**Coffee-serving collaborative arm**

**Who and why**
- A public rail operator is tendering for self-service coffee counters in stations. A six-axis collaborative arm takes a paper cup from machine to machine and hands it to the guest.

**Targets**
- Reach 922 mm; 5 kg at the tool face, in any pose; 180°/s at every joint.
- Stations stand all round: the base turns through at least 300°.
- Cups are set down within ±0.5 mm.
- The cup is a 300 ml paper cup, 98 mm high, 85 mm across its rim and 76 mm across its sleeve. It is picked up standing.
- A guest leaning with 150 N just behind the cup leaves no lasting bend in what holds it.
- Mass up to 32 kg complete, so that two people can carry it.

**Must fit**
- Counter: at most 500 × 500 mm, cable aside, with four M10 screws from below on a 72 mm circle.
- The operator's other stands: four M8 and two 8 mm dowels on a 132 mm circle.
- Tools: ISO 9409-1-50-4-M6, with 24 V at 1.5 A and signals.
- Our control box: 48 V, 10 A fuse, 270 W on average, two 24 V stop lines, CAN.

**Conditions**
- IP54 against milk, steam and wiping, indoors at 5 to 40 °C. No cables outside the arm above its foot.
- People are within reach: ISO 10218-1. After a power cut the arm holds its pose, and restarts without a homing run.
- White, with orange accents.
- Spares for ten years. A depot changes any joint's drive with hand tools and reuses the links.

**Volume and cost**
- 2,000 a year. Works cost up to €5,000 without the control box.

**Our shop**
- A mid-sized robot maker with machining, assembly and test. Regular suppliers cover forging, sheet work, plastics and rubber, castings of all kinds, extrusion, electronics, springs, gears, printing and coating.

## Design

**What a full stretch costs at the shoulder**

The shoulder sees the worst load, with the arm level and 5 kg at the tool face. I divide the reach into a 425 mm upper arm, a 395 mm forearm and a 102 mm wrist offset, with the tool face 100 mm beyond. With the wrist cocked at 45°, the payload hangs 820 + √(102² + 100²) = 963 mm out and gives 5 × 9.81 × 0.963 = 47 Nm. For the arm itself I allow 3.4 kg of wrists and tool end at 0.92 m, 3 kg of forearm at 0.66 m and 4.5 kg of elbow at 0.425 m, which is another 69 Nm. The total is 116 Nm.

The first wrist axis carries the payload at up to 143 mm, so 7 Nm, and about 3 Nm of its own parts. Two joint sizes follow, rated 120 and 14 Nm, with peaks of 150 and 28 Nm. One size would be simpler, but the large drive's bought parts weigh 1.9 kg more than the small one's. Three of them in the wrists would add at least 5.8 × 9.81 × 0.82 = 47 Nm at the shoulder, and 163 Nm is more than its motor can hold. Six tailored sizes would save a little mass, but the cost aim rules them out. Two sizes, three joints each, make 6,000 of every joint part a year, which pays for die-casting and moulding tools.

The upper arm runs 140 mm beside the base axis, and the elbow bend brings the forearm back into the plane of that axis. The two tubes pass with 140 − 45 − 39 = 56 mm between them. In one plane they would collide long before the elbow's 160°.

**A drive with a hole through it**

Cables have to run inside, so every joint needs a hollow middle. A planetary gear is cheaper than a strain wave set, but 3 arcminutes of play at 1.1 m is already 1 mm. I take hat-type strain wave sets, sizes 25 and 14, at 101:1, with frameless motors on hollow steel shafts and crossed-roller output bearings.

The large motor gives 1.9 × 101 × 0.7 = 134 Nm for good, and its gear allows 140 Nm of lasting load. The small motor gives 21 Nm, and there the gear sets the limit at 14 Nm. At 180°/s the motors turn at 30 × 101 = 3,030 rpm. Their back-EMF then crests at 35 and 31 V, which leaves the 48 V rail room to drive current. The brakes hold 2 × 101 = 202 Nm and 0.32 × 101 = 32 Nm.

A second absolute encoder reads the output through a tube bonded into the output flange. It gives the pose at power-up without homing. One step of 19 bits is 0.013 mm at 1.1 m. The same tube keeps the spinning shaft off the wires. Torque sensors would cost six more precision parts, so contact is estimated from motor current.

**Getting a drive out without breaking a bond**

The depot must change a drive and keep the links, so each drive is a closed cartridge, tested on the bench. Its flange sits in the neighbour's rim under twelve radial screws, and its own housing then slides over those screws. An ordinary axial bolt circle would need a flange outside the 116 mm barrel, or a tool reaching in through the neighbouring link.

The price is a close fit, because the screws must bend a closed ring onto the flange before they clamp. I hold the 103 mm seat to H7 and the flange to js6 at 102.99 mm. An M4 at 2.8 Nm pulls 2.8 / (0.2 × 0.004) = 3,500 N. Twelve would grip 12 × 3,500 × 0.2 × 0.0515 = 433 Nm if no force went into closing the rim. With the widest play, and 40 K warmer, I estimate 144 Nm. That covers the lasting load; at a 150 Nm peak the screws take the small rest in shear.

The housings are A380 pressure die castings, a barrel with a neck at right angles, drafted inside and bored where parts seat. Milling one from solid would start with a 5.9 kg block. The foot and the elbow bend are needed only once per arm, so they are gravity die castings in A356. The bend's curved hollow needs a sand core, which pressure casting would not bear.

The links are 3 mm aluminium tubes, 90 and 78 mm across, bonded on 25 mm spigots. Under 116 Nm along its whole length, the upper tube bends 116,000 × 266 / (69,000 × 777,000) = 0.6 mrad, or 0.4 mm at the tool. Drives, their boards and their covers come from the same two families throughout.

**Milk outside, grease inside**

At each turning seam an NBR arch stretched onto the rim rubs on a bored land and keeps water from the radial screws. Foam gaskets close the caps, and O-rings close the bolted faces round the grease. The caps are white covers held by separate orange rings, both in PC-ABS, so the colour needs no painting.

The bus runs from board to board in seven sections, through bores of 17 and 10 mm. Slip rings would allow endless turning, but nothing asks for it. Loose wires twist inside the tubes instead, over ±175° at the base. Each section is laid while its link is open.

Both stop lines run with the bus. The brakes are fed only by one of them and close within 30 ms; after 0.25 s either line alone takes the torque off.

**Holding a soft cup**

A powered gripper would take any cup, but it adds a motor, a cable and a force that can crush paper. There is only one cup, so I use a passive fork, milled from 8 mm aluminium, that lifts the cup by its rim. The 77 mm bore leaves 4 mm of rim to rest on each side. The 75 mm mouth passes the standing cup 35 mm below its rim, where the sleeve is 71 mm wide, with 2 mm a side. The tool socket is then 7.5 mm above the counter, so stations must be taught with care.

A 150 N hand just behind the cup puts 150 × 0.1235 = 18.5 Nm on the fork's tenon, about 115 MPa; 6061-T6 yields at about 240 MPa.

**Building it up**

The foot goes on the counter plate, then drive, seal and housing for joints 1 and 2, then the upper arm and the elbow's housing. The other drives are screwed into the next link first and slid into their housings together. Then the caps close, and the fork goes on last. The plate is 450 mm square and 10 mm thick, tapped for both screw patterns.

**Against the brief**

- Reach: met, 425 + 395 + 102 = 922 mm.
- Payload: met at the wrist, 10 Nm against 14. At the shoulder, 116 Nm against 120 rests on allowed masses without the upper tube, so it isn't shown until the links are weighed. The stretched pose exceeds the 87 Nm at which the large gear reaches its nominal life, so programs should not dwell there until its life in the operator's cycles is worked out.
- Speed: met by motor voltage, 35 V of back-EMF under 48 V at 180°/s; loaded cycles to be tested. Base travel: met, 350° against 300°.
- Set-down within ±0.5 mm: missed as drawn, since the 76 mm sleeve's play in the 77 mm bore, 0.5 mm a side and about 2.5 mm toward the mouth, leaves nothing for the arm. The fork needs a seat that centres the cup; the arm's share is to be tested.
- Cup: met, with 2 mm a side at pick-up.
- Leaning hand: met for the fork, but not yet for the arm. With the fork pointing outward, wrist one sees 150 × 0.2325 = 35 Nm, and up to 2 Nm from its own parts and the cup. That is above the 32 Nm that its brake is sure to hold and about the gear's 36 Nm repeated peak, so the arm may give way. At full stretch the shoulder may too, with 150 × 1.05 + 69 = 227 Nm on a 202 Nm brake. So the controller must shut the brakes at each handover, since the motors give less, and hand over only with wrist two's axis upright, the fork within 55° of wrist one's axis and the hand within 0.8 m of the shoulder's. Wrist one then sees 35 × sin 55° + 2 = 31 Nm, and the shoulder 150 × 0.8 + 69 = 189 Nm and 3 Nm from the cup, which both brakes hold, though the wrist's 1 Nm to spare rests on estimated parts and has to be measured. The model's handover pose keeps within these limits, but the controller's rules are still to be programmed. This costs 0.25 m of reach toward the guest, and in other poses such a hand may still push the arm down: that stays open, and takes stronger brakes and wrist gears.
- Mass: met, 27.6 kg against 32, of which the plate is 5.4 kg.
- Counter, stands and tool face: met, with 450 of 500 mm, screw circles of 72 and 132 mm, and ISO 9409-1-50-4-M6. The tool end has its own board for 24 V at 1.5 A and signals.
- Control box: 48 V, stop lines and CAN are met; the 270 W average, and short peaks on the 10 A fuse, are to be tested.
- IP54 and 5 to 40 °C: to be tested, above all the warm rims. A wrist's rim may grip only 15 Nm warm, by estimate, just over its lasting load; at a 28 Nm peak its screws take the rest in shear. If it slips, it needs a closer fit.
- No outside cables: met above the foot.
- ISO 10218-1: to be assessed. Power cut: brakes of 202 and 32 Nm, against 116 and 10, and absolute encoders meet it.
- Colours: met. Grey collars and a bare aluminium tool end and counter plate would miss the white, so the collars are moulded in white silicone, and the other two are painted white outside their seats, like the housings and links. The cap rings are the orange accents.
- Drive change: met by layout, though everything beyond the joint has to come off too. The bend, forearm tube and first wrist housing are bonded into one spare.
- Ten years of spares: to be secured in the supply contracts; three joints share each set of parts.
- Works cost: not costed; the €5,000 has to be checked with suppliers' quotes. Two joint sizes and no torque sensors serve it, while the gauged H7/js6 rims work against it.

design.py (build123d, millimetres) builds the pieces and their assembly, and ends with product, the parts list, where each made piece names the folder of its shop programs. Part 1 of 3:

FILE: design.py
"""Six-axis collaborative arm (5 kg, 922 mm reach) with a cup fork, on a counter plate."""

import math
from types import SimpleNamespace

from build123d import *


# ---------------------------------------------------------------- links and pose

SHOULDER_HEIGHT, UPPER_ARM, FOREARM, TOOL_REACH = 152, 425, 395, 100
AXES = ["base", "shoulder", "elbow", "wrist 1", "wrist 2", "wrist 3"]
POSE = [-20, -103, 147, -44, 70, 0]
LIMITS = [(-175, 175), (-265, 85), (-160, 160), (-265, 85), (-175, 175), (-175, 175)]  # the controller also keeps the arm off its plate and off itself
JOINT_SPEED, PAYLOAD = 180, 5
RATIO = 101  # 200 and 202 teeth, with the flexspline held

# ---------------------------------------------------------------- fits and standards

PRESS, BEARING_GRIP, PILOT_PLAY, GLUE_PLAY, BOND_PLAY, DOWEL_PLAY = 0.04, 0.01, 0.06, 0.1, 0.04, 0.04  # on the diameter
GEAR_PLAY, PLUG_PLAY = 0.01, 0.04  # the pilots that centre the gear's parts on each other, and the gear in its flange
CLOSE_PLAY = 0.02  # the pilots of brake and encoder reader, and the tool flange's dowels
RIM_PLAY = 0.01  # a flange in its joint rim, H7/js6: so close that the radial screws (M4 at 2.8 Nm, M2.5 at 0.65 Nm) clamp the rim on it
LEAD_IN = 0.4
DRAFT = 1
SEAM = 0.5
PITCH = {2: 0.4, 2.5: 0.45, 3: 0.5, 4: 0.7, 6: 1, 8: 1.25, 10: 1.5, 12: 1, 17: 1, 20: 1.5}  # from M12 up they are fine threads
CLEAR = {2: 2.4, 2.5: 2.9, 3: 3.4, 4: 4.5, 6: 6.6, 8: 9}
HEAD = {2: (3.8, 1.5), 2.5: (4.5, 2), 3: (5.5, 2.5), 4: (7, 3), 6: (10, 5), 8: (13, 6)}  # ISO 4762: head, key
COUNTERBORE = {3: 6.5, 4: 8}  # DIN 974-1
COUNTERSINK = 2.24  # ISO 10642: head over thread diameter
BOLTS, BOLT_START = 8, 22.5
MARK_D, MARK_DEPTH, MARK_LENGTH = 2, 0.4, 3  # index marks at the seams: they meet at 0, on wrist 2 at +90, as all wrists share one housing

# ---------------------------------------------------------------- the two joint sizes
# A joint's frame: Z runs from the seam to the cap, X toward the housing's neck.

CAP_RING_T, COVER_T, CAP_LIP = 2.5, 2, 1.3
GASKET_T, GASKET_GAP = 2, 1.35  # closed-cell foam, squeezed by a third
CAP_ANGLES = (45, 135, 225, 315)
JOINT_SEAL_H, JOINT_SEAL_T, JOINT_GRIP, GLAND_TOP, GEAR_ROOM_GAP = 6.5, 1.1, 0.3, 7.3, 0.25
LIP_ROOT, LIP_Z, LIP_PRELOAD = 1, 3.7, 0.4  # the joint seal's lip
SPOT_DEPTH, CAST_FILLET = 0.5, 1  # on the web, under and beside the housing screws
RIM_ANGLES, RIM_SINK, RIM_LEDGE, RIM_DOWEL, RIM_SLOT = range(15, 360, 30), 0.2, 1.4, 3, 5
STATIC_CORD, STATIC_GROOVE, STATIC_GLAND = 1, 1.3, 0.8
SEAL_LEAD, NOSE_TOP, NOSE_PLAY = 1.5, 2.5, 0.2  # an 18 degree lead-in to the O-ring's bore in a large neck (ISO 3601-2), and the nose that enters it
POST_ANGLES = (0, 180, 50, 225)  # the first two carry the cable plate, the last is the earth
BRAKE_ANGLES = (90, 210, 330)
DRIVE_ANGLES = (45, 135, 225, 315)  # the screws that keep a drive shut outside its housing
RETAINER_T, RETAINER_NIP, RETAINER_SCREW = 1.5, 0.16, (2, 5)  # a bearing ring may be 0.12 under its width
SNAP_GROOVE, SNAP_PLAY = 0.4, 0.1  # the groove's depth, and its width over the ring's, as in DIN 471
RING_H, RING_GAP, RING_SCREW, RING_ANGLES = 3, 0.5, (2, 3), (0, 90)  # encoder rings
KEY, KEY_DEPTH = 2, 1.2  # DIN 6885 key under the wave generator
BOARD_T, CABLE_PLATE_T, READER_H, READER_FOOT, TUBE_BEARING_W = 1.6, 1.5, 9.5, 2, 4
STACK_PILOT, READER_SKIRT = 2.5, 0.8  # the brake is centred in the carrier, and the reader on the brake
PEG_D, PEG_AHEAD, PEG_PITCH = 1.7, 7.18, 5  # a lying three-pole Molex Nano-Fit socket
UNDER_BOARD = 3.5  # room for socket pins of 2 mm and the parts on the board's back


def thread_depth(d, engaged):
    """How deep a blind hole is drilled for a screw that goes in so far."""
    return engaged + 3.5 * PITCH[d]


def joint_size(**sizes):
    """A joint's sizes, with the heights that follow from stacking its parts."""
    s = SimpleNamespace(**sizes)
    s.r, s.gear_r, s.carrier_r = s.d / 2, s.gear_d / 2, s.stator_d / 2 + 3
    s.neck_r, s.plug_r = s.r - 0.2, s.gear_r - s.rim_wall
    s.seal_bore_r = s.plug_r - s.seal_step
    s.rim_dowel_z, s.brim_pilot_r = s.rim_h - RIM_SLOT + RIM_DOWEL / 2 + 0.5, s.race_r + 2
    s.spline_top = s.spline_z + s.spline_h
    s.brim_z = s.spline_top + s.roller_w + 1
    s.spigot_z, s.carrier_z = s.brim_z - 2, s.brim_z + s.brim_t
    s.web_z = s.carrier_z + s.carrier_t
    s.web_top = s.web_z + s.web_t
    s.floor_z, s.land_r = s.web_top + SPOT_DEPTH, s.gear_r + s.gland
    s.spline_screw_z = s.bolt + 0.2 - s.recess
    s.spline_thread_top = s.spline_screw_z + thread_depth(s.bolt, s.spline_screw)
    s.plate_r = s.stator_d / 2 + 1.5
    s.plate_top = s.carrier_z + 3
    s.front_bearing_z = s.plate_top - s.bearing_w
    s.snap_z = s.front_bearing_z - s.snap_ring[0]
    s.nose_z = s.snap_z - 0.8 - s.seal_w
    s.retainer_bolt_r, s.retainer_r = s.bearing_d / 2 + 4.5, s.bearing_d / 2 + 8.5
    s.drive_screw_z, s.drive_screw_bore = s.web_z - s.drive_screw[0] - 0.3, round(HEAD[s.drive_screw[0]][0] + 0.4, 1)
    s.stator_z = s.plate_top + 2.5
    s.stator_top = s.stator_z + s.stator_h
    s.rear_bearing_z = s.stator_top + 1.5
    s.spring_top = s.rear_bearing_z + s.bearing_w + 1
    s.brake_z = s.spring_top + STACK_PILOT
    s.brake_pilot_r = s.bearing_d / 2 - 1.5
    s.reader_z = s.brake_z + s.brake_h
    s.reader_top = s.reader_z + READER_H
    s.motor_ring_z = s.reader_z + RING_GAP
    s.output_ring_z = s.motor_ring_z + RING_H + RING_GAP
    s.roof_z = s.output_ring_z + RING_H + RING_GAP
    s.tube_top = s.roof_z + TUBE_BEARING_W
    s.reader_boss_r = s.tube_bearing_d / 2 + 1.5
    s.board_z = s.reader_top + UNDER_BOARD
    s.board_top = s.board_z + BOARD_T
    s.cable_plate_z = s.board_top + s.upper_post
    s.housing_top = s.length - CAP_RING_T
    s.cover_z = s.housing_top - COVER_T
    s.cam_d, s.ring_seat_d, s.shaft_bore = s.shaft_d - 2, s.shaft_d - 3, s.shaft_d - 6
    s.output_ring_r, s.motor_ring_r, s.reader_r = s.ring_seat_d / 2 + 1, s.ring_seat_d / 2 + 4.5, s.ring_seat_d / 2 + 6.3
    s.cam_seat_r, s.cam_top, s.key_l, s.key_z = s.cam_d / 2 + 0.25, s.spline_top + 3, s.spline_h, s.spline_z + s.spline_h / 2 + 2
    s.gasket_z, s.pilot_seal_z = s.cover_z - GASKET_GAP, STATIC_GROOVE + 0.1 - s.recess
    s.tube_d, s.tube_seat_d = s.shaft_bore - 1, s.shaft_bore - 2
    s.lead_r = s.stator_d / 2 - 1.2 - s.lead_hole / 2
    return s


# Torques in Nm. gear_torques: for 10,000 hours at 2000 rpm, the limit for lasting load, and the repeated peak.
# rated is what a joint gives for good: within the gear's lasting limit, and within the motor's 134 and 21 Nm at 70% efficiency.
# At full speed, 3030 rpm, the motors' back-EMF crests at 35 and 31 V between leads; the joints' peak torque takes 22 and 4.7 A at the crest.
ARM = joint_size(
    name="Arm", d=116, length=140, neck_z=74, neck_x=66, blend=6, cap_ring_r=47.5, cap_bolt_r=52.5, cap_screw=(3, 12),
    gear=25, gear_d=110, spline_d=85, teeth_d=63.5, brim_bore=80, race_r=44.5,
    spline_z=4, spline_h=10, roller_w=20, brim_t=3, spline_bolt_r=38.5, spline_bolts=16, web_bolt_r=51, web_bolts=(12, 0), web_dowel=195,
    recess=3, rim_h=13.5, rim_wall=3.5, seal_step=0.5, rim_screw_z=7.3, face_screw=(4, 10), hub_z=-9, bolt=4, spline_screw=20, web_screw=25, drive_screw=(3, 12), dowels=(8, 18),
    bore_r=54.6, bore_draft=0.6, cap_boss_r=3.6, cover_boss=5.2, gate_flat=0.3, gate_angle=CAP_ANGLES[0], carrier_t=6, web_t=5.5, gland=1.8, spline_seal=67, brim_seal=90,
    cable_bore=17, journal_d=20, tube_bearing="6704", tube_bearing_d=27,
    shaft_d=30, rotor_seat_d=34, bearing="6806", bearing_d=42, bearing_w=7, seal_w=4, seal_wall=3.5, snap_ring=(1.5, 2.3), waves=5, preload=24,
    stator_d=85, stator_bore=52, stator_h=31, lead_hole=6, brake_d=71, brake_h=15, brake_bolt_r=32, brake_screw=(3, 25),
    post=3, post_af=5.5, post_r=39.5, upper_post=8, board_r=47, board_hole=22, notch=6, notches=(128, 300, 280), eye_r=47.5, grommet=(4.2, 7, 9.5), nano_fits=[((-35.5, -12), 0)],
    motor="48 V 1.9 Nm 14 A rms, peak 4 Nm, back-EMF crest 11.6 mV/rpm", brake="24 V 2 Nm 10 W, closes in 25 ms", gear_torques=(87, 140, 204), rated=120, peak=150,
    grams=dict(spline=170, flexspline=135, cam=190, inner=370, outer=445, stator=600, rotor=225, brake=330, disc=50, reader=30, ring=12),
)
WRIST = joint_size(
    name="Wrist", d=78, length=100, neck_z=53, neck_x=49, blend=6, cap_ring_r=31.7, cap_bolt_r=35.2, cap_screw=(2, 10),
    gear=14, gear_d=70, spline_d=50, teeth_d=35.6, brim_bore=48, race_r=27.3,
    spline_z=2, spline_h=6, roller_w=14, brim_t=2.5, spline_bolt_r=22, spline_bolts=8, web_bolt_r=32, web_bolts=(8, 22.5), web_dowel=180,
    recess=4, rim_h=8.6, rim_wall=2.5, seal_step=0, rim_screw_z=4.9, face_screw=(2.5, 8), hub_z=-8, bolt=3, spline_screw=16, web_screw=20, drive_screw=(2, 8), dowels=(6, 14),
    bore_r=35, bore_draft=1, cap_boss_r=3, cover_boss=4.2, gate_flat=0.6, gate_angle=0, carrier_t=4, web_t=5, gland=2.2, spline_seal=37, brim_seal=56,
    cable_bore=10, journal_d=12, tube_bearing="6701", tube_bearing_d=18,
    shaft_d=20, rotor_seat_d=23, bearing="6704", bearing_d=27, bearing_w=4, seal_w=3, seal_wall=3, snap_ring=(1.2, 1.75), waves=3, preload=13,
    stator_d=50, stator_bore=31, stator_h=16, lead_hole=4, brake_d=39, brake_h=12, brake_bolt_r=17, brake_screw=(2, 20),
    post=2.5, post_af=4, post_r=22.5, upper_post=6, board_r=31.5, board_hole=12, notch=5, notches=(90, 120, 236), eye_r=30.5, grommet=(2.7, 5, 7), nano_fits=[((18.8, -10.2), 180), ((-3.6, -20.2), 0)],
    motor="48 V 0.3 Nm 2.5 A rms, peak 0.9 Nm, back-EMF crest 10.3 mV/rpm", brake="24 V 0.32 Nm 5 W, closes in 20 ms", gear_torques=(10, 14, 36), rated=14, peak=28,
    grams=dict(spline=42, flexspline=48, cam=36, inner=110, outer=157, stator=105, rotor=35, brake=75, disc=12, reader=12, ring=5),
)
SIZES = [ARM] * 3 + [WRIST] * 3

# ---------------------------------------------------------------- plate, foot, tubes

PLATE_W, PLATE_T, PLATE_CORNER, PLATE_EDGE = 450, 10, 4, 0.5
COUNTER_BOLT_R = 36  # four M10 from the counter's frame, under the foot
FOOT_D, FOOT_BAND, FOOT_SEAT, FOOT_BOLT_R, FOOT_POCKET, FOOT_SPOT = 149, 10, 16, 66, 14, 13.5
FOOT_H = SHOULDER_HEIGHT - ARM.neck_z
FOOT_WALL, DECK_T, DECK_BORE = 6, 11, 88
FOOT_DOWEL, FOOT_DOWEL_DEPTH, FOOT_SLOT = (8, 14), 7, 1  # the first dowel places the foot; the second, in a slot, only clocks it
SOCKET_Y, SOCKET_Z, SOCKET_BOSS, SOCKET_TAIL, TIE_BAR, PLUG_L = 73, 20, 34, 12, 24, 56
EARTH_R, EARTH_ANGLE, EARTH_SPOT, EARTH_LUG, EARTH_SCREW = 48, 110, 9, 0.8, (4, 8)  # under the deck
EARTH_Z = FOOT_H - DECK_T + 0.3
UPPER_TUBE_D, LINK_WALL, SPIGOT = 90, 3, 25
UPPER_TUBE_L = UPPER_ARM - 2 * (ARM.neck_x + ARM.rim_h)
COLLAR_D, COLLAR_BAND, COLLAR_H = 117, 12, 25
BEND_X = 76  # from the elbow's axis to the seam with the forearm tube
BEND_WALL, BEND_BORE = 4.5, 64
FOREARM_TUBE_L = FOREARM - BEND_X - WRIST.neck_x
FOREARM_FLANGE_BORE, FOREARM_PIN, FOREARM_PIN_ANGLES = 57, (2.5, 6), RIM_ANGLES[1::3]

# ---------------------------------------------------------------- tool end
# Its frame: Z runs from the last seam to the tool, X is up.

TOOL_FACE = TOOL_REACH - WRIST.neck_z
LIGHT_Z, LIGHT_H, LIGHT_WALL, LIGHT_SQUEEZE = 11, 7, 2, 0.6
TOOL_BOLT_R, TOOL_SCREW, TOOL_SEAL_POCKET = 34, 25, 5.5
TOOL_FLOOR, TOOL_ROOM_R, TOOL_ROOF, TOOL_BORE, LIGHT_WINDOW = 12, 30, 35, 40, 8
TOOL_JOINT = LIGHT_Z + LIGHT_H + 1.5
FLANGE_DOWEL, FLANGE_DOWEL_DEPTH, FLANGE_DOWEL_R, FLANGE_DOWEL_ANGLES = (3, 8), 4.5, 33.5, (77, 238)  # unevenly spaced, so that the flange goes on one way
TOOL_BOARD_R, TOOL_BOARD_HOLE, TOOL_BOARD_BOLT_R, TOOL_SPACER = 29, 10, 24, 2
TOOL_BOARD_ANGLES = (67.5, 157.5, 247.5, 337.5)
PORT_Z, PORT_SEAT, PORT_SEAT_D = 28.5, 36.5, 16  # button above, tool socket below
ISO_D, ISO_H, ISO_BOLT_R, ISO_PILOT, ISO_PIN = 63, 6, 25, 31.5, 6  # ISO 9409-1-50-4-M6
TOOL_PLATE_T = 9
TOOL_PLATE_PILOT, FORK_SLOT, SLOT_W, SLOT_T, SLOT_CORNER = 5.5, 10, 19.5, 7.6, 2.7  # two screws draw the fork's tenon onto the slot's floor
TENON = (SLOT_W - 0.3, SLOT_T - 0.1)
FORK_W, FORK_T, FORK_R, FORK_BORE, FORK_FLARE, FORK_TIP, FORK_SCREWS = 20, 8, 45.5, 77, 55, 15, 10
FORK_MOUTH = 75  # 35 mm under the rim it passes a standing cup with 2 mm a side, and the tool socket is 7.5 mm over the counter
CUP_REACH, CUP_RIM, CUP_TOP, CUP_BOTTOM, CUP_H = 178, 85, 74, 58, 98
FORK_L = CUP_REACH - TOOL_PLATE_T + FORK_SLOT

UP = (Align.CENTER, Align.CENTER, Align.MIN)


# ---------------------------------------------------------------- features


def polar(r, angle):
    return r * math.cos(math.radians(angle)), r * math.sin(math.radians(angle))


def spots(r, angles):
    return [polar(r, angle) for angle in angles]


def circle_of(r, count=BOLTS, start=BOLT_START):
    return spots(r, [start + k * 360 / count for k in range(count)])


def lean(height, angle=DRAFT):
    return height * math.tan(math.radians(angle))


def chamfered(outline):
    """The corners (r, z) of a closed outline; a third number breaks that corner."""
    corners = []
    for before, corner, after in zip([outline[-1], *outline], outline, [*outline[1:], outline[0]]):
        if len(corner) == 2:
            corners.append(corner)
            continue
        for other in (before, after):
            share = corner[2] / math.dist(corner[:2], other[:2])
            corners.append((corner[0] + (other[0] - corner[0]) * share, corner[1] + (other[1] - corner[1]) * share))
    return corners


def turned(outline, mode=Mode.ADD):
    with BuildSketch(Plane.XZ) as section:
        Polygon(*chamfered(outline), align=None)
    revolve(section.sketch, Axis.Z, mode=mode)


def ring(inner, outer, bottom, top, edge=0):
    """The outline of a plain ring between two radii."""
    return [(r, z, edge) if edge else (r, z) for r, z in ((inner, bottom), (outer, bottom), (outer, top), (inner, top))]


def holes(centres, d, bottom, top, plane=Plane.XY):
    with BuildSketch(plane.offset(bottom)) as pattern:
        with Locations(*centres):
            Circle(d / 2)
    extrude(pattern.sketch, amount=top - bottom, mode=Mode.SUBTRACT)


def countersinks(centres, d, plane):
    """For ISO 10642 heads, flush with the plane, which looks out of the piece."""
    head = COUNTERSINK * d / 2
    with Locations(*[plane.location * Pos(x, y, d / 2 - head) for x, y in centres]):
        Cone(d / 2, head, head - d / 2, align=UP, mode=Mode.SUBTRACT)


def radial(r, z, angle, plane=Plane.XY):
    """A plane that looks away from the axis of the given one."""
    return Plane(plane.location * Rot(0, 0, angle) * Pos(r, 0, z) * Rot(0, 90, 0))


def radial_holes(r, z, angles, d, depth):
    with Locations(*[radial(r - depth, z, angle) for angle in angles]):
        Cylinder(d / 2, depth + 0.5, align=UP, mode=Mode.SUBTRACT)


def rim_blank(s, plane, stock=0):
    with Locations(plane):
        Cylinder(s.gear_r + stock, s.rim_h + stock, align=UP)


def rim_outline(s, step=0):
    """From the shoulder over the rim, down to the ledge that the flange stops on. A step narrows the bore's end for a greased O-ring, which so passes the screw holes untouched."""
    lead_in = [(s.plug_r, SEAL_LEAD), (s.plug_r - step, 0)] if step else []
    return [(s.gear_r, 0), (s.gear_r, s.rim_h, LEAD_IN), (s.plug_r, s.rim_h, LEAD_IN), *lead_in, (s.plug_r - step, -s.recess)]


def plug_outline(s, groove=False):
    """The end of a flange that goes into a rim first. The large ones have a nose for the O-ring's bore."""
    outer, nose, root = s.plug_r - RIM_PLAY / 2, s.seal_bore_r - NOSE_PLAY / 2, s.seal_bore_r - STATIC_GLAND
    if not s.seal_step:
        return [(outer, -s.recess, LEAD_IN)]
    low, high = s.pilot_seal_z - STATIC_GROOVE / 2, s.pilot_seal_z + STATIC_GROOVE / 2
    gland = [(nose, low), (root, low), (root, high), (nose, high)] if groove else []
    return [(nose, -s.recess, LEAD_IN), *gland, (nose, SEAL_LEAD), (outer, NOSE_TOP)]


def rim_seats(s, plane):
    return [radial(s.gear_r - RIM_SINK, s.rim_screw_z, angle, plane) for angle in RIM_ANGLES]


def joint_face(s, plane, outer_r, step=0):
    """The rim that takes a drive or a tube flange: twelve radial screws, a slot for the dowel on X and an index mark on Y. The next housing, or a collar, hides it."""
    add(plane * plain([(outer_r, 0), *rim_outline(s, step), (0, -s.recess), (0, s.rim_h + 1), (outer_r, s.rim_h + 1)]), mode=Mode.SUBTRACT)
    hole, head = CLEAR[s.face_screw[0]] / 2, COUNTERSINK * s.face_screw[0] / 2
    sunk = plain([(0, -s.rim_wall), (hole, -s.rim_wall), (hole, hole - head), (head + RIM_SINK + 0.1, RIM_SINK + 0.1), (0, RIM_SINK + 0.1)])
    add([seat * sunk for seat in rim_seats(s, plane)], mode=Mode.SUBTRACT)
    with Locations(plane.location * Pos(s.gear_r - s.rim_wall / 2, 0, s.rim_h - RIM_SLOT)):
        Box(s.rim_wall + 1, RIM_DOWEL + DOWEL_PLAY, RIM_SLOT, align=UP, mode=Mode.SUBTRACT)
    holes([(0, outer_r + MARK_D / 2 - MARK_DEPTH)], MARK_D, -MARK_LENGTH, 1, plane)


def plug_holes(s, depth):
    """What a flange needs to sit in a joint rim."""
    radial_holes(s.plug_r, s.rim_screw_z, RIM_ANGLES, s.face_screw[0], depth)
    radial_holes(s.plug_r, s.rim_dowel_z, [0], RIM_DOWEL, depth)


def ribbed_bore(plane, r, rib_r, rib_at, angles):
    """A bore with round ribs along its wall."""
    with BuildSketch(plane) as bore:
        Circle(r)
        with Locations(*spots(rib_at, angles)):
            Circle(rib_r, mode=Mode.SUBTRACT)
        fillet([v for v in bore.vertices() if abs(math.hypot(v.X, v.Y) - r) < 0.01 and abs(v.Y) > 0.01], 2)
    return bore.sketch


def drafted_bore(plane, depth, r, rib_r, rib_at, angles, draft=DRAFT):
    """The same as a body, which narrows from the plane inward to a floor with round corners."""
    with BuildPart() as bore:
        loft([ribbed_bore(plane, r, rib_r, rib_at, angles), ribbed_bore(plane.offset(-depth), r - lean(depth, draft), rib_r + lean(depth, draft), rib_at, angles)], ruled=True)
        fillet(bore.faces().sort_by(Axis.Z)[0].edges(), CAST_FILLET)
    return bore.part


def plain(outline):
    """A piece that is only turned."""
    with BuildPart() as piece:
        turned(outline)
    return piece.part


# ---------------------------------------------------------------- joint housings and caps


def neck_plane(s):
    return Plane((s.neck_x, 0, s.neck_z), x_dir=(0, 0, -1), z_dir=(1, 0, 0))


def housing_skin(s, stock=0):
    """Barrel and neck, blended; stock is what the casting has on its machined faces."""
    with BuildPart() as skin:
        Cylinder(s.r, 3 * s.length, rotation=(0, 0, 180))
        with BuildSketch(neck_plane(s).offset(stock)):
            Circle(s.neck_r)
        extrude(amount=-s.neck_x - stock)
        fillet([e for e in skin.edges() if e.geom_type not in (GeomType.LINE, GeomType.CIRCLE)], s.blend)
        split(bisect_by=Plane.XY.offset(SEAM - stock))
        split(bisect_by=Plane.XY.offset(s.housing_top + stock), keep=Keep.BOTTOM)
        rim_blank(s, neck_plane(s), stock)
    return skin.part


def housing_rooms(s, stock=0):
    """The gear room, the motor room and the neck's room; the web between the first two carries the drive."""
    gear_r, slope = s.gear_r + GEAR_ROOM_GAP - stock / 2, lean(s.web_z) * bool(stock)
    gear_room = plain([(0, -2), (gear_r, -2), (gear_r - slope, s.web_z - stock, *[0.5] * bool(stock)), (s.carrier_r - stock, s.web_z - stock), (s.carrier_r - 1.4 * stock, s.floor_z), (0, s.floor_z)])
    depth = s.housing_top + 2 - s.floor_z
    motor_room = drafted_bore(Plane.XY.offset(s.housing_top + 2), depth, s.bore_r + lean(depth, s.bore_draft), s.cap_boss_r, s.cap_bolt_r, CAP_ANGLES, s.bore_draft)
    ledge, floor, mouth = s.seal_bore_r - RIM_LEDGE, stock - s.recess, s.plug_r - stock / 2 if stock else s.seal_bore_r
    with BuildPart() as neck_room:
        add(neck_plane(s) * plain([(0, 6 - s.neck_x), (ledge - lean(s.neck_x), 6 - s.neck_x), (ledge, floor), (min(mouth, s.seal_bore_r) - 0.8 * stock, floor), (mouth, s.rim_h + 1), (0, s.rim_h + 1)]))
        Cylinder(s.gear_r + 2.5, s.floor_z, align=UP, rotation=(0, 0, 180), mode=Mode.SUBTRACT)
    return gear_room, motor_room, neck_room.part


def gear_side_outline(s):
    """What is bored in one setting: the carrier's seat, the web's face, the gear room and the land for the seal's lip."""
    room = s.gear_r + GEAR_ROOM_GAP
    return [(s.carrier_r, s.floor_z), (s.carrier_r, s.web_z, LEAD_IN), (room, s.web_z), (room, GLAND_TOP, LEAD_IN), (s.land_r, GLAND_TOP), (s.land_r, SEAM + 0.3), (s.land_r + 0.3, SEAM)]


def housing(s):
    with BuildPart() as piece:
        add(housing_skin(s))
        for room in housing_rooms(s):
            add(room, mode=Mode.SUBTRACT)
        turned([(0, SEAM), *gear_side_outline(s)[::-1], (0, s.floor_z)], Mode.SUBTRACT)
        holes(web_spots(s), CLEAR[s.bolt], s.web_z, s.web_top)
        holes(web_spots(s), COUNTERBORE[s.bolt], s.web_top, s.housing_top)  # spot-faces, which run out up the drafted wall
        holes([web_dowel(s)], s.bolt + DOWEL_PLAY, s.web_z, s.floor_z + CAST_FILLET)
        holes([(-s.r - MARK_D / 2 + MARK_DEPTH, 0)], MARK_D, 0, SEAM + MARK_LENGTH)
        holes([(0, 0)], s.d - 2 * CAP_LIP, s.gasket_z, s.length)
        d, length = s.cap_screw
        holes(spots(s.cap_bolt_r, CAP_ANGLES), d, s.length - thread_depth(d, length), s.length)
        joint_face(s, neck_plane(s), s.neck_r, s.seal_step)
    return piece.part


def cover(s):
    """A shallow dish; its rim squeezes the gasket until four bosses stand on the housing."""
    rim, crown = s.r - CAP_LIP - 0.2, s.cap_ring_r - 0.2
    screws = spots(s.cap_bolt_r, [angle - s.gate_angle for angle in CAP_ANGLES])
    with BuildPart() as piece:
        turned([(0, s.length - COVER_T), (crown - COVER_T - 0.2, s.length - COVER_T), (crown - COVER_T, s.cover_z), (rim, s.cover_z),
                (rim, s.housing_top), (crown, s.housing_top), (crown - 0.1, s.length, 0.4), (0, s.length)])
        with Locations(*[(x, y, s.gasket_z) for x, y in screws]):
            Cylinder(s.cover_boss / 2, GASKET_GAP, align=UP)
        holes(screws, s.cap_screw[0] + 0.2, s.gasket_z, s.housing_top)
        with Locations((rim, 0, s.cover_z)):  # a flat keeps the gate's vestige off the housing; the large cover has it at a screw, where the seal passes further in
            Box(2 * s.gate_flat, s.d, COVER_T, align=UP, mode=Mode.SUBTRACT)
    return piece.part


def cap_gasket(s):
    """Passes inside each screw, so that the screw holes lie outside the seal."""
    with BuildPart() as piece:
        turned(ring(s.cap_ring_r, s.r - CAP_LIP - 0.1, 0, GASKET_T))
        with BuildSketch():
            with PolarLocations(s.cap_bolt_r + 2, len(CAP_ANGLES), CAP_ANGLES[0]):
                SlotCenterToCenter(4, s.cover_boss)
        extrude(amount=GASKET_T, mode=Mode.SUBTRACT)
    return piece.part


def cap_ring(s):
    """Clamps the cover's rim."""
    with BuildPart() as piece:
        turned([(s.cap_ring_r + 0.1, s.housing_top), (s.r, s.housing_top), (s.r - 0.1, s.length, 1), (s.cap_ring_r, s.length)])
        holes(spots(s.cap_bolt_r, CAP_ANGLES), s.cap_screw[0] + 0.2, s.housing_top, s.length)
        countersinks(spots(s.cap_bolt_r, CAP_ANGLES), s.cap_screw[0], Plane.XY.offset(s.length))
    return piece.part


# ---------------------------------------------------------------- made pieces of the drive


def output_flange_outline(s):
    """A dish: its wall stands round the circular spline and takes the radial screws."""
    outer, wall, pilot, seal_r = s.plug_r - RIM_PLAY / 2, s.race_r + 0.5, (s.spline_d + PLUG_PLAY) / 2, s.cam_d / 2 + s.seal_wall
    hub, seal_z, step = s.tube_seat_d / 2 + 4, s.spline_z - s.seal_w, s.spline_z + 1.2
    return [(s.cable_bore / 2, s.hub_z, 0.8), (hub, s.hub_z, LEAD_IN), (hub, -s.recess), *plug_outline(s), (outer, s.rim_h, 0.3), (wall, s.rim_h, 0.3), (wall, step),
            (pilot, step, 0.3), (pilot, s.spline_z), (seal_r, s.spline_z, LEAD_IN), (seal_r, seal_z), (s.tube_seat_d / 2, seal_z, LEAD_IN), (s.tube_seat_d / 2, s.hub_z + 1.5), (s.cable_bore / 2, s.hub_z + 1.5)]


def output_flange(s):
    with BuildPart() as piece:
        turned(output_flange_outline(s))
        plug_holes(s, s.plug_r - s.race_r)
        holes(spline_spots(s), CLEAR[s.bolt], -s.recess, s.spline_z)
        holes(spline_spots(s), COUNTERBORE[s.bolt], -s.recess, s.spline_screw_z)
    return piece.part


def cable_tube_outline(s):
    """Bonded in the output flange; one k5 journal at its far end carries the output encoder's ring and a ball bearing."""
    bore, outer, seat, journal = s.cable_bore / 2, s.tube_d / 2, (s.tube_seat_d - BOND_PLAY) / 2, (s.journal_d + BEARING_GRIP) / 2
    bottom, step = s.hub_z + 1.5, s.spline_z - s.seal_w + 0.5
    return [(bore, bottom), (seat, bottom, 0.3), (seat, step), (outer, step), (outer, s.output_ring_z), (journal, s.output_ring_z), (journal, s.tube_top, 0.3), (bore, s.tube_top, 0.3)]


def joint_seal_outline(s):
    """As moulded: an arch, stretched onto the rim, whose lower foot seals under the screws. Its greased crest is the lip, which the housing presses in by the preload and that stretch."""
    bore, lip = s.gear_r - JOINT_GRIP, s.land_r + LIP_PRELOAD
    outside = [(bore + JOINT_SEAL_T, 0), (bore + JOINT_SEAL_T, LIP_ROOT), (lip, LIP_Z), (bore + JOINT_SEAL_T, JOINT_SEAL_H)]
    return [*outside, *[(r - JOINT_SEAL_T, z) for r, z in outside[::-1]]]


def motor_shaft_outline(s):
    """From the front: seal land, cam seat, groove for the snap ring, bearing seat, collar, rotor seat, bearing seat, brake seat, encoder seat."""
    bore, land, cam, seat = s.shaft_bore / 2, s.cam_d / 2, s.cam_seat_r - BOND_PLAY / 2, (s.shaft_d + BEARING_GRIP) / 2
    rotor, brake, end, root = (s.rotor_seat_d - GLUE_PLAY) / 2, s.shaft_d / 2 - 0.1, (s.ring_seat_d - PILOT_PLAY) / 2, s.shaft_d / 2 - SNAP_GROOVE
    front, back = s.spline_z - s.seal_w + 0.5, s.motor_ring_z + RING_H
    return [(bore, front, 0.3), (land, front, LEAD_IN), (land, s.spline_z + 0.5), (cam, s.spline_z + 1.2), (cam, s.cam_top), (seat, s.cam_top, 0.3),
            (seat, s.snap_z - SNAP_PLAY), (root, s.snap_z - SNAP_PLAY), (root, s.front_bearing_z), (seat, s.front_bearing_z), (seat, s.plate_top),
            (rotor, s.plate_top), (rotor, s.stator_z), (rotor + 1.5, s.stator_z), (rotor + 1.5, s.stator_z + 2), (rotor, s.stator_z + 2), (rotor, s.rear_bearing_z, 0.3),
            (seat, s.rear_bearing_z), (seat, s.brake_z - 2), (brake, s.brake_z - 1.5), (brake, s.motor_ring_z), (end, s.motor_ring_z), (end, back, 0.3), (bore, back, 0.3)]


def motor_shaft(s):
    with BuildPart() as piece:
        turned(motor_shaft_outline(s))
        with Locations((0, s.cam_d / 2 + 2, s.brake_z + 1), (0, -s.cam_d / 2 - 2, s.brake_z + 1)):  # two flats drive the brake disc
            Box(s.shaft_d, 4, s.brake_h, align=UP, mode=Mode.SUBTRACT)
        add(cam_key(s, KEY), mode=Mode.SUBTRACT)
    return piece.part


def cam_key(s, width):
    with BuildPart() as piece:
        with BuildSketch(Plane.YZ.offset(s.cam_seat_r - KEY_DEPTH)):
            with Locations((0, s.key_z)):
                SlotOverall(s.key_l, width, rotation=90)
        extrude(amount=KEY)
    return piece.part


def bearing_plate_outline(s):
    seal, lip, seat, nose = s.shaft_d / 2 + s.seal_wall, s.shaft_d / 2 + s.seal_wall - 1, s.bearing_d / 2, s.bearing_d / 2 + 2.5
    pilot, outer, face = (s.brim_bore - GEAR_PLAY) / 2, s.plate_r + PRESS / 2, s.plate_top - RETAINER_NIP
    rebate = [(s.stator_d / 2, s.carrier_z), (s.stator_d / 2, s.carrier_z + STATIC_GLAND), (outer, s.carrier_z + STATIC_GLAND)]  # for the O-ring on the flexspline's brim
    return [(seal, s.nose_z, LEAD_IN), (nose, s.nose_z, LEAD_IN), (nose, s.carrier_z - 1.5), (pilot, s.carrier_z - 1.5, LEAD_IN), (pilot, s.carrier_z), *rebate,
            (outer, s.plate_top, LEAD_IN), (s.retainer_r + 1.5, s.plate_top), (s.retainer_r + 0.5, face), (seat, face, LEAD_IN),
            (seat, s.front_bearing_z), (lip, s.front_bearing_z), (lip, s.nose_z + s.seal_w), (seal, s.nose_z + s.seal_w)]


def retainer_spots(s):
    return circle_of(s.retainer_bolt_r, 4, 45)


def bearing_plate(s):
    """Closes the grease room toward the motor; thread locker seals the retainer's screws."""
    with BuildPart() as piece:
        turned(bearing_plate_outline(s))
        holes(retainer_spots(s), RETAINER_SCREW[0], s.nose_z, s.plate_top)
    return piece.part


def retainer_outline(s):
    return ring(s.bearing_d / 2 - 0.15 * (s.bearing_d - s.shaft_d), s.retainer_r, 0, RETAINER_T)


def bearing_retainer(s):
    """Clamps the front bearing's outer ring, which stands just proud of its plate: this bearing takes the gear's thrust both ways."""
    with BuildPart() as piece:
        turned(retainer_outline(s))
        holes(retainer_spots(s), CLEAR[RETAINER_SCREW[0]], 0, RETAINER_T)
        countersinks(retainer_spots(s), RETAINER_SCREW[0], Plane.XY.offset(RETAINER_T))
    return piece.part


def motor_carrier_outline(s):
    stator, seat, outer = s.stator_d / 2, s.bearing_d / 2, s.carrier_r - PILOT_PLAY / 2
    return [(s.plate_r, s.carrier_z, 0.3), (s.gear_r - 0.2, s.carrier_z, LEAD_IN), (s.gear_r - 0.2, s.web_z, LEAD_IN), (outer, s.web_z), (outer, s.web_top + 1), (outer - 0.2, s.web_top + 2),
            (outer - 0.2, s.brake_z, 0.8), (s.brake_pilot_r, s.brake_z, 0.3), (s.brake_pilot_r, s.spring_top), (seat, s.spring_top), (seat, s.rear_bearing_z, LEAD_IN), (stator - 1, s.rear_bearing_z),
            (stator - 1, s.stator_top), (stator, s.stator_top), (stator, s.plate_top, 0.3), (s.plate_r, s.plate_top)]


def motor_carrier(s):
    with BuildPart() as piece:
        turned(motor_carrier_outline(s))
        holes(web_spots(s), CLEAR[s.bolt], s.carrier_z, s.web_z)
        holes([web_dowel(s)], s.bolt, s.carrier_z, s.web_z)
        holes(drive_spots(s), CLEAR[s.drive_screw[0]], s.carrier_z, s.web_z)
        holes(drive_spots(s), s.drive_screw_bore, s.drive_screw_z, s.web_z)
        holes(spots(s.brake_bolt_r, BRAKE_ANGLES), s.brake_screw[0], s.rear_bearing_z, s.brake_z)
        holes(spots(s.post_r, POST_ANGLES), s.post, s.rear_bearing_z, s.brake_z)
        holes([(0, s.lead_r)], s.lead_hole, s.rear_bearing_z, s.brake_z)
    return piece.part


def cable_plate(s):
    """A bridge with two eyes: one over the joint's bore, one over the board's notch. Both are slit, so that the wires come out with their plugs on."""
    eyes = [(0, 0), (s.eye_r, 0)]
    with BuildPart() as piece:
        with BuildSketch():
            with Locations(((s.eye_r - s.post_r) / 2, 0)):
                SlotCenterToCenter(s.eye_r + s.post_r, s.grommet[1] + 2.4 * CABLE_PLATE_T)
        extrude(amount=CABLE_PLATE_T)
        holes(eyes, s.grommet[1], 0, CABLE_PLATE_T)
        with Locations(Rot(0, 0, 90), Pos(s.eye_r, 0)):
            Box(2 * s.grommet[1], s.grommet[1] / 3, CABLE_PLATE_T, align=(Align.MIN, Align.CENTER, Align.MIN), mode=Mode.SUBTRACT)
        holes(spots(s.post_r, POST_ANGLES[:2]), CLEAR[s.post], 0, CABLE_PLATE_T)
    return piece.part


def drive_board(s):
    """Round, with a hole for the harness and four notches: for the bus, and for the leads of motor, brake and encoder."""
    with BuildPart() as piece:
        with BuildSketch():
            Circle(s.board_r)
            Circle(s.board_hole / 2, mode=Mode.SUBTRACT)
            with Locations(*spots(s.board_r + 1.5, (0, *s.notches))):
                Circle(s.notch, mode=Mode.SUBTRACT)
            with Locations(*spots(s.post_r, POST_ANGLES)):
                Circle(s.post / 2 + 0.1, mode=Mode.SUBTRACT)
            with Locations(*[Pos(*at) * Rot(0, 0, facing) * Pos(PEG_AHEAD, 0) for at, facing in s.nano_fits]), GridLocations(0, PEG_PITCH, 1, 2):
                Circle(PEG_D / 2, mode=Mode.SUBTRACT)
        extrude(amount=BOARD_T)
    return piece.part


# ---------------------------------------------------------------- bought pieces of the drive


def spline_spots(s):
    return circle_of(s.spline_bolt_r, s.spline_bolts, BOLT_START / 2)


def web_spots(s):
    return circle_of(s.web_bolt_r, *s.web_bolts)


def drive_spots(s):
    return spots(s.web_bolt_r, DRIVE_ANGLES)


def web_dowel(s):
    return polar(s.web_bolt_r, s.web_dowel)


def circular_spline(s):
    """Each face has an O-ring between the teeth and the screws."""
    with BuildPart() as piece:
        turned(ring(s.teeth_d / 2 + 0.1, s.spline_d / 2, s.spline_z, s.spline_top, 0.3))
        for z in (s.spline_z, s.spline_top - STATIC_GLAND):
            turned(ring(s.spline_seal / 2, s.spline_seal / 2 + STATIC_GROOVE, z, z + STATIC_GLAND), Mode.SUBTRACT)
        holes(spline_spots(s), CLEAR[s.bolt], s.spline_z, s.spline_top)
    return piece.part


def flexspline(s):
    """Its brim is centred in the output bearing by a ground spigot, and centres the bearing plate in its own bore."""
    cup, bore, pilot, lip = s.teeth_d / 2, s.brim_bore / 2, s.brim_pilot_r - GEAR_PLAY / 2, s.race_r + 0.3
    with BuildPart() as piece:
        turned([(cup - 0.8, s.spline_z + 0.5), (cup, s.spline_z + 0.5), (cup, s.spline_top), (cup - 0.3, s.spline_top + 1), (cup - 0.3, s.brim_z),
                (lip, s.brim_z), (lip, s.spigot_z), (pilot, s.spigot_z, 0.3), (pilot, s.brim_z), (s.gear_r, s.brim_z),
                (s.gear_r, s.carrier_z), (bore, s.carrier_z, 0.3), (bore, s.brim_z + 0.5), (cup - 0.8, s.brim_z + 0.5)])
        holes(web_spots(s), CLEAR[s.bolt], s.brim_z, s.carrier_z)
        holes(drive_spots(s), CLEAR[s.drive_screw[0]], s.brim_z, s.carrier_z)
        holes([web_dowel(s)], s.bolt + DOWEL_PLAY, s.brim_z, s.carrier_z)
    return piece.part


def wave_generator(s):
    bore, outer, bottom = s.cam_seat_r, s.teeth_d / 2 - 0.85, s.spline_z + 1
    with BuildPart() as piece:
        turned([(bore, bottom), (outer, bottom, LEAD_IN), (outer, s.spline_top), (bore + 3, s.spline_top), (bore + 3, s.cam_top), (bore, s.cam_top, 0.3)])
        with Locations((bore, 0, bottom)):
            Box(KEY, KEY + DOWEL_PLAY, s.cam_top - bottom, align=UP, mode=Mode.SUBTRACT)
    return piece.part


def roller_race(s, r):
    middle, vee = s.spline_top + s.roller_w / 2, s.roller_w / 8
    return [(r, middle - vee), (r + vee, middle), (r, middle + vee)]


def output_bearing_inner(s):
    bore, race, pilot = s.teeth_d / 2 + 0.5, s.race_r - 0.05, (s.spline_d + GEAR_PLAY) / 2
    with BuildPart() as piece:
        turned([(bore, s.spline_top), (pilot, s.spline_top), (pilot, s.spline_top - 1), (race, s.spline_top - 1), *roller_race(s, race), (race, s.brim_z - 1), (bore, s.brim_z - 1)])
        holes(spline_spots(s), s.bolt, s.spline_top, s.spline_thread_top)  # blind, so that no screw opens into the grease
    return piece.part


def output_bearing_outer(s):
    """An O-ring lies under the end of the flexspline's spigot."""
    lip, floor = s.spigot_z - 0.3, s.spigot_z - STATIC_GLAND
    with BuildPart() as piece:
        turned([(s.race_r, s.spline_top + 1), *roller_race(s, s.race_r), (s.race_r, lip), (s.brim_seal / 2, lip), (s.brim_seal / 2, floor), (s.brim_pilot_r, floor),
                (s.brim_pilot_r, s.brim_z, 0.3), (s.gear_r, s.brim_z), (s.gear_r, s.spline_top + 1, 0.3)])
        holes(web_spots(s), s.bolt, s.spline_top + 1, s.brim_z)
        holes(drive_spots(s), s.drive_screw[0], s.spline_top + 1, s.brim_z)
        holes([web_dowel(s)], s.bolt + DOWEL_PLAY, s.brim_z - 5, s.brim_z)
    return piece.part


def stator(s):
    """The stack and its potted end windings."""
    bore, outer = s.stator_bore / 2, (s.stator_d - GLUE_PLAY) / 2
    return plain([(bore + 1, s.stator_z), (outer - 1.5, s.stator_z), (outer - 1.5, s.stator_z + 3), (outer, s.stator_z + 3), (outer, s.stator_top, 0.3),
                  (bore + 1, s.stator_top), (bore, s.stator_top - 3), (bore, s.stator_z + 3)])


def rotor(s):
    return plain(ring(s.rotor_seat_d / 2, s.stator_bore / 2 - 0.5, s.stator_z + 2, s.stator_top - 2, 0.3))


def ball_ring(shaft_d, seat_d, w, outer):
    bore, rim = shaft_d / 2, seat_d / 2
    wall = 0.3 * (rim - bore)
    race = rim - wall - (0 if outer else 0.02)
    track = [(race, 0.3 * w), (race + wall / 3, 0.5 * w), (race, 0.7 * w)]
    if outer:
        return plain([(race, 0), *track, (race, w), (rim, w, 0.3), (rim, 0, 0.3)])
    return plain([(bore, 0, 0.3), (bore + wall, 0), (bore + wall, 0.5), (race, 0.5), *track, (race, w - 0.5), (bore + wall, w - 0.5), (bore + wall, w), (bore, w, 0.3)])


def wave_spring(s):
    # Preloads the floating rear bearing. Drawn 0.1 into bearing and carrier; free, it stands 2 high
    with BuildPart() as piece:
        for half in range(2 * s.waves):
            for phase in range(180 * half, 180 * half + 181, 30):
                with BuildSketch(Plane.XZ.rotated((0, 0, phase / s.waves))):
                    with Locations((s.bearing_d / 2 - 0.8, s.spring_top - 0.5 + polar(0.45, phase)[0])):
                        Rectangle(1.1, 0.3)
            loft()
    return piece.part


def snap_ring(s):
    root = s.shaft_d / 2 - SNAP_GROOVE
    with BuildPart() as piece:
        turned(ring(root, root + s.snap_ring[1], s.snap_z, s.front_bearing_z))
        with Locations((-root, 0, s.snap_z)):
            Box(8, 2, s.snap_ring[0], align=UP, mode=Mode.SUBTRACT)
    return piece.part


def shaft_seal(s, d):
    lip, outer = d / 2, d / 2 + s.seal_wall
    return plain([(lip + 0.6, 0), (outer, 0, 0.3), (outer, s.seal_w, 0.3), (lip + 0.6, s.seal_w), (lip, 0.7 * s.seal_w), (lip, 0.5 * s.seal_w)])


def brake(s):
    """Magnet body with coil and springs, armature and end plate; the disc runs in the gap."""
    bore, outer, gap = s.shaft_d / 2 + 2.5, s.brake_d / 2, s.brake_bolt_r - 2
    throat, spigot, nose, step = s.shaft_d / 2 + 0.8, s.brake_pilot_r - CLOSE_PLAY / 2, s.spring_top + 0.2, s.reader_z - STACK_PILOT - 0.2
    pilot = outer - READER_SKIRT - CLOSE_PLAY / 2
    with BuildPart() as piece:
        turned([(throat, nose), (spigot, nose, 0.3), (spigot, s.brake_z), (outer, s.brake_z, 0.3), (outer, step), (pilot, step), (pilot, s.reader_z, 0.3), (bore, s.reader_z),
                (bore, s.reader_z - 1.5), (gap, s.reader_z - 1.5), (gap, s.reader_z - 3.7), (bore, s.reader_z - 3.7), (bore, s.brake_z + 2), (throat, s.brake_z + 2)])
        holes(spots(s.brake_bolt_r, BRAKE_ANGLES), CLEAR[s.brake_screw[0]], s.brake_z, s.reader_z)
    return piece.part


def brake_disc(s):
    hub, outer = s.shaft_d / 2 + 2, s.brake_bolt_r - 2.4
    with BuildPart() as piece:
        turned([(0, s.brake_z + 3), (hub, s.brake_z + 3), (hub, s.reader_z - 3.6), (outer, s.reader_z - 3.6), (outer, s.reader_z - 1.6), (0, s.reader_z - 1.6)])
        with BuildSketch(Plane.XY.offset(s.brake_z)):
            Circle(s.shaft_d / 2 - 0.05)
            Rectangle(s.shaft_d, s.cam_d + 0.1, mode=Mode.INTERSECT)
        extrude(amount=s.brake_h, mode=Mode.SUBTRACT)
    return piece.part


def motor_encoder_ring(s):
    """A steel hub with its magnet track on top, and two set screws."""
    bore = s.ring_seat_d / 2
    with BuildPart() as piece:
        turned(ring(bore, s.motor_ring_r, s.motor_ring_z, s.motor_ring_z + RING_H, 0.2))
        radial_holes(s.motor_ring_r, s.motor_ring_z + RING_H / 2, RING_ANGLES, RING_SCREW[0], s.motor_ring_r - bore + 0.5)
    return piece.part


def output_encoder_ring(s):
    """A steel hub with a ground bore and its magnet track on the rim. It is pressed onto the cable tube, between the shoulder and the bearing's inner ring."""
    bore, top = (s.journal_d - BEARING_GRIP) / 2, s.output_ring_z + RING_H
    return plain([(bore, s.output_ring_z, 0.2), (s.output_ring_r, s.output_ring_z, 0.2), (s.output_ring_r, top, 0.2), (bore + 0.9, top), (bore + 0.9, s.roof_z), (bore, s.roof_z)])

def encoder_reader(s):
    """A cup over both rings, with the read heads in its step. Its skirt centres it on the brake, and its boss holds the cable tube's bearing."""
    wall, step, z, outer, seat = s.motor_ring_r + 0.7, s.output_ring_r + 0.7, s.reader_z, s.brake_d / 2, s.tube_bearing_d / 2
    with BuildPart() as piece:
        turned([(wall, z), (outer - READER_SKIRT, z), (outer - READER_SKIRT, z - STACK_PILOT), (outer, z - STACK_PILOT), (outer, z + READER_FOOT),
                (s.reader_r, z + READER_FOOT), (s.reader_r, s.reader_top, 0.4), (s.reader_boss_r, s.reader_top), (s.reader_boss_r, s.tube_top, 0.4),
                (seat, s.tube_top), (seat, s.roof_z, 0.3), (step, s.roof_z), (step, s.output_ring_z), (wall, s.output_ring_z)])
        holes(spots(s.brake_bolt_r, BRAKE_ANGLES), CLEAR[s.brake_screw[0]], z, z + READER_FOOT)
    return piece.part


def grommet(sizes, panel):
    bore, groove, outer = (d / 2 for d in sizes)
    return plain([(bore, -1.2, 0.4), (outer, -1.2, 0.5), (outer, 0), (groove, 0), (groove, panel), (outer, panel), (outer, panel + 1.2, 0.5), (bore, panel + 1.2, 0.4)])


def post(s, length):
    """A hexagon spacer with a stud below and a thread above."""
    with BuildPart() as piece:
        with BuildSketch():
            RegularPolygon(s.post_af / 2, 6, major_radius=False, rotation=30)
        extrude(amount=length)
        with BuildSketch():
            Circle(s.post / 2)
        extrude(amount=-2 * s.post)
        holes([(0, 0)], s.post, length - 2 * s.post, length)
    return piece.part


# ---------------------------------------------------------------- standard parts


def socket_key(key, top, depth):
    with BuildSketch(Plane.XY.offset(top)) as hexagon:
        RegularPolygon(key / 2, 6, major_radius=False)
    extrude(hexagon.sketch, amount=-depth, mode=Mode.SUBTRACT)


def cap_screw(d, length):
    head, key = HEAD[d]
    with BuildPart() as piece:
        turned([(0, -length), (d / 2, -length, 0.12 * d), (d / 2, 0), (head / 2, 0), (head / 2, d, 0.1 * d), (0, d)])
        socket_key(key, d, 0.55 * d)
    return piece.part


def countersunk_screw(d, length):
    head = COUNTERSINK * d / 2
    with BuildPart() as piece:
        turned([(0, -length), (d / 2, -length, 0.1 * d), (d / 2, d / 2 - head), (head, 0), (0, 0)])
        socket_key(0.65 * d, 0, 0.44 * d)
    return piece.part


def set_screw(d, length):
    with BuildPart() as piece:
        turned([(0, -length), (d / 2, -length, 0.2 * d), (d / 2, 0, 0.1 * d), (0, 0)])
        socket_key(0.45 * d, 0, 0.5 * d)
    return piece.part


def dowel(d, length):
    return plain([(0, 0), (d / 2, 0, 0.1 * d), (d / 2, length, 0.1 * d), (0, length)])


def o_ring(bore, cord):
    with BuildPart() as piece:
        Torus((bore + cord) / 2, cord / 2)
    return piece.part


# ---------------------------------------------------------------- plate and foot

FOOT_BOLTS, FOOT_DOWELS = circle_of(FOOT_BOLT_R, 4, 45), circle_of(FOOT_BOLT_R, 2, 0)
EARTH_AT = polar(EARTH_R, EARTH_ANGLE)
FOOT_FACE = Plane((0, 0, FOOT_H), x_dir=(0, 1, 0))
SOCKET_FACE = Plane((0, SOCKET_Y, SOCKET_Z), x_dir=(1, 0, 0), z_dir=(0, 1, 0))


def make_counter_plate():
    with BuildPart() as piece:
        with BuildSketch():
            RectangleRounded(PLATE_W, PLATE_W, PLATE_CORNER)
        extrude(amount=PLATE_T)
        chamfer(piece.edges().filter_by(Plane.XY), PLATE_EDGE)
        holes(FOOT_BOLTS + FOOT_DOWELS, 8, 0, PLATE_T)
        holes(circle_of(COUNTER_BOLT_R, 4, 45), 10, 0, PLATE_T)
    return piece.part


def foot_skin(stock=0):
    """A cone with four screw pockets and the socket's boss."""
    with BuildPart() as skin:
        turned([(0, -stock), (FOOT_D / 2 + lean(stock, 2), -stock), (FOOT_D / 2 - lean(FOOT_BAND, 2), FOOT_BAND), (ARM.r + lean(4, 2), FOOT_H - 4), (ARM.r - lean(stock, 2), FOOT_H + stock),
                (ARM.gear_r + 1.5 * stock, FOOT_H + stock), (ARM.gear_r + stock, FOOT_H + ARM.rim_h + stock), (0, FOOT_H + ARM.rim_h + stock)])
        with BuildSketch(Plane.XZ.offset(-ARM.r)) as boss:
            with Locations((0, -stock)):
                Trapezoid(SOCKET_BOSS + 2 * lean(stock, 2), SOCKET_Z + SOCKET_BOSS / 2 + stock, 88, align=(Align.CENTER, Align.MIN))
            fillet(boss.vertices().group_by(Axis.Y)[-1], SOCKET_BOSS / 2 - 3)
        extrude(amount=ARM.r - SOCKET_Y - 3)
        with Locations(Plane((0, SOCKET_Y + 1.3, SOCKET_Z), x_dir=(1, 0, 0), z_dir=(0, 1, lean(1, 3)))):
            Box(FOOT_D, FOOT_D, 10, align=UP, mode=Mode.SUBTRACT)
        for angle in (45, 135, 225, 315):
            with BuildSketch(Plane.XY.offset(FOOT_SEAT + 1).rotated((0, 0, angle))):
                with Locations((FOOT_BOLT_R + 10, 0)):
                    SlotCenterToCenter(20, FOOT_POCKET)
            extrude(amount=FOOT_H, taper=-0.9, mode=Mode.SUBTRACT)
    return skin.part


def foot_room():
    """The hollow under the deck, with a rib behind each pocket and dowel."""
    roof = FOOT_H - DECK_T
    with BuildPart() as room:
        turned([(0, -3), (FOOT_D / 2 - FOOT_WALL, -3), (FOOT_D / 2 - FOOT_WALL - 0.5, FOOT_BAND), (ARM.r - 3, roof, 3), (DECK_BORE / 2, roof), (DECK_BORE / 2 - 0.6, FOOT_H + 3), (0, FOOT_H + 3)])
        with Locations(*[(x, y, -3) for x, y in FOOT_BOLTS]):
            Cone(FOOT_POCKET / 2 + 4, FOOT_POCKET / 2 + 8.5, roof + 3, align=UP, mode=Mode.SUBTRACT)
        with Locations(*[(x, y, -3) for x, y in FOOT_DOWELS]):
            Cone(8, 9.5, roof + 3, align=UP, mode=Mode.SUBTRACT)
    return room.part


def make_foot():
    with BuildPart() as piece:
        add(foot_skin())
        add(foot_room(), mode=Mode.SUBTRACT)
        holes(FOOT_BOLTS, CLEAR[8], 0, FOOT_SEAT)
        holes(FOOT_BOLTS, FOOT_SPOT, FOOT_SEAT, FOOT_SEAT + 2)
        holes(FOOT_DOWELS[:1], FOOT_DOWEL[0] + DOWEL_PLAY, 0, FOOT_DOWEL_DEPTH)
        with BuildSketch():
            with Locations(FOOT_DOWELS[1]):
                SlotCenterToCenter(FOOT_SLOT, FOOT_DOWEL[0] + DOWEL_PLAY)
        extrude(amount=FOOT_DOWEL_DEPTH, mode=Mode.SUBTRACT)
        holes([(0, 0)], 20, -14, 3, SOCKET_FACE)
        holes([(0, 0)], 28, -0.5, 3, SOCKET_FACE)
        holes([EARTH_AT], EARTH_SPOT, EARTH_Z - 3, EARTH_Z)
        holes([EARTH_AT], EARTH_SCREW[0], EARTH_Z, FOOT_H)
        joint_face(ARM, FOOT_FACE, ARM.r)
    return piece.part


def make_base_socket():
    """It comes with the first section of the bus as its leads; a tie bar stands behind them. Its shell takes the cable's screen."""
    with BuildPart() as piece:
        turned([(0, -SOCKET_TAIL), (10, -SOCKET_TAIL, 0.8), (10, 0), (13, 0), (13, 3, 0.5), (8.5, 3), (8.5, 14), (0, 14)])
        with BuildSketch(Plane.YZ):
            Polygon(*[(y, -SOCKET_TAIL - z) for y, z in ((5.5, 0), (7, 0), (7, 8), (3.3, 16), (3.3, TIE_BAR), (1.8, TIE_BAR), (1.8, 15.5), (5.5, 7.5))], align=None)
        extrude(amount=2.5, both=True)
    return piece.part


def make_base_plug():
    return plain([(8.5, 4), (11, 4, 0.6), (11, 18, 0.6), (10, 18), (10, 42), (6.5, 48), (6, PLUG_L), (0, PLUG_L), (0, 14), (8.5, 14)])


# ---------------------------------------------------------------- upper arm and forearm


def link_tube_outline(d, length, skirt=0):
    """Bored at each end for a bonded spigot; at its first end it reaches further by skirt, over a joint rim."""
    bore, seat, first = d / 2 - LINK_WALL, d / 2 - LINK_WALL + 0.3, SPIGOT + skirt
    return [(seat, 0, LEAD_IN), (d / 2, 0, 0.2), (d / 2, length, 0.2), (seat, length, LEAD_IN), (seat, length - SPIGOT - 1), (bore, length - SPIGOT - 2), (bore, first + 2), (seat, first + 1)]


def spigot_r(d):
    return d / 2 - LINK_WALL + 0.3 - GLUE_PLAY / 2


def make_upper_arm_tube():
    return plain(link_tube_outline(UPPER_TUBE_D, UPPER_TUBE_L))


def make_forearm_tube():
    return plain(link_tube_outline(WRIST.d, FOREARM_TUBE_L, WRIST.rim_h))


UPPER_FLANGE_HOLE = thread_depth(ARM.face_screw[0], ARM.face_screw[1] + RIM_SINK - ARM.rim_wall)


def upper_arm_flange_outline():
    outer, spigot, top = ARM.plug_r - RIM_PLAY / 2, spigot_r(UPPER_TUBE_D), ARM.rim_h + SPIGOT
    return [(spigot - 3, -ARM.recess, 1), *plug_outline(ARM, groove=True), (outer, ARM.rim_h, LEAD_IN), (spigot, ARM.rim_h), (spigot, top, 0.8), (spigot - 3, top, 1)]


def make_upper_arm_flange():
    with BuildPart() as piece:
        turned(upper_arm_flange_outline())
        plug_holes(ARM, UPPER_FLANGE_HOLE)
    return piece.part


def collar_outline():
    """Its bores are 2% under rim and tube, so that it grips them."""
    flange, tube = 0.98 * ARM.gear_r - 0.1, 0.98 * UPPER_TUBE_D / 2 - 0.1
    return [(flange, 0), (COLLAR_D / 2, 0), (COLLAR_D / 2 - 0.2, COLLAR_BAND), (UPPER_TUBE_D / 2 + 1.5, COLLAR_H), (tube, COLLAR_H), (tube, COLLAR_H - 3), (flange, ARM.rim_h)]


def make_collar():
    return plain(collar_outline())


BEND_FACE = Plane((0, 0, 0), x_dir=(0, -1, 0))
BEND_END = Plane((BEND_X, 0, -ARM.neck_x), x_dir=(0, 0, 1), z_dir=(1, 0, 0))


def bend_body(wide, narrow):
    """Circles between two quarter ellipses, from the elbow's face round to the forearm."""
    with BuildPart() as body:
        for angle in range(0, 91, 15):
            along, down = polar(1, angle)
            inner = Vector(BEND_X - (BEND_X - wide) * along, 0, (narrow - ARM.neck_x) * down)
            outer = Vector(BEND_X - (BEND_X + wide) * along, 0, (-narrow - ARM.neck_x) * down)
            with BuildSketch(Plane((inner + outer) / 2, x_dir=inner - outer, z_dir=Vector(0, 1, 0).cross(inner - outer))):
                Circle((inner - outer).length / 2)
        loft()
    return body.part


def bend_skin(stock=0):
    with BuildPart() as skin:
        add(bend_body(ARM.r, WRIST.r))
        with Locations(BEND_END):
            Cylinder(spigot_r(WRIST.d) + stock, SPIGOT + stock, align=UP)
        rim_blank(ARM, BEND_FACE, stock)
    return skin.part


def bend_room(prints=1):
    """The sand core's room; it leaves a deck under the face."""
    with BuildPart() as room:
        add(bend_body(ARM.r - BEND_WALL, WRIST.r - BEND_WALL))
        split(bisect_by=Plane.XY.offset(-DECK_T), keep=Keep.BOTTOM)
        split(bisect_by=BEND_END.offset(-5), keep=Keep.BOTTOM)
        with Locations((0, 0, -DECK_T - 1)):
            Cylinder(DECK_BORE / 2, DECK_T + 1 + prints, align=UP)
        with Locations(BEND_END.offset(-6)):
            Cylinder(BEND_BORE / 2, SPIGOT + 6 + prints, align=UP)
    return room.part


def make_elbow_bend():
    with BuildPart() as piece:
        add(bend_skin())
        add(bend_room(), mode=Mode.SUBTRACT)
        joint_face(ARM, BEND_FACE, ARM.r)
    return piece.part
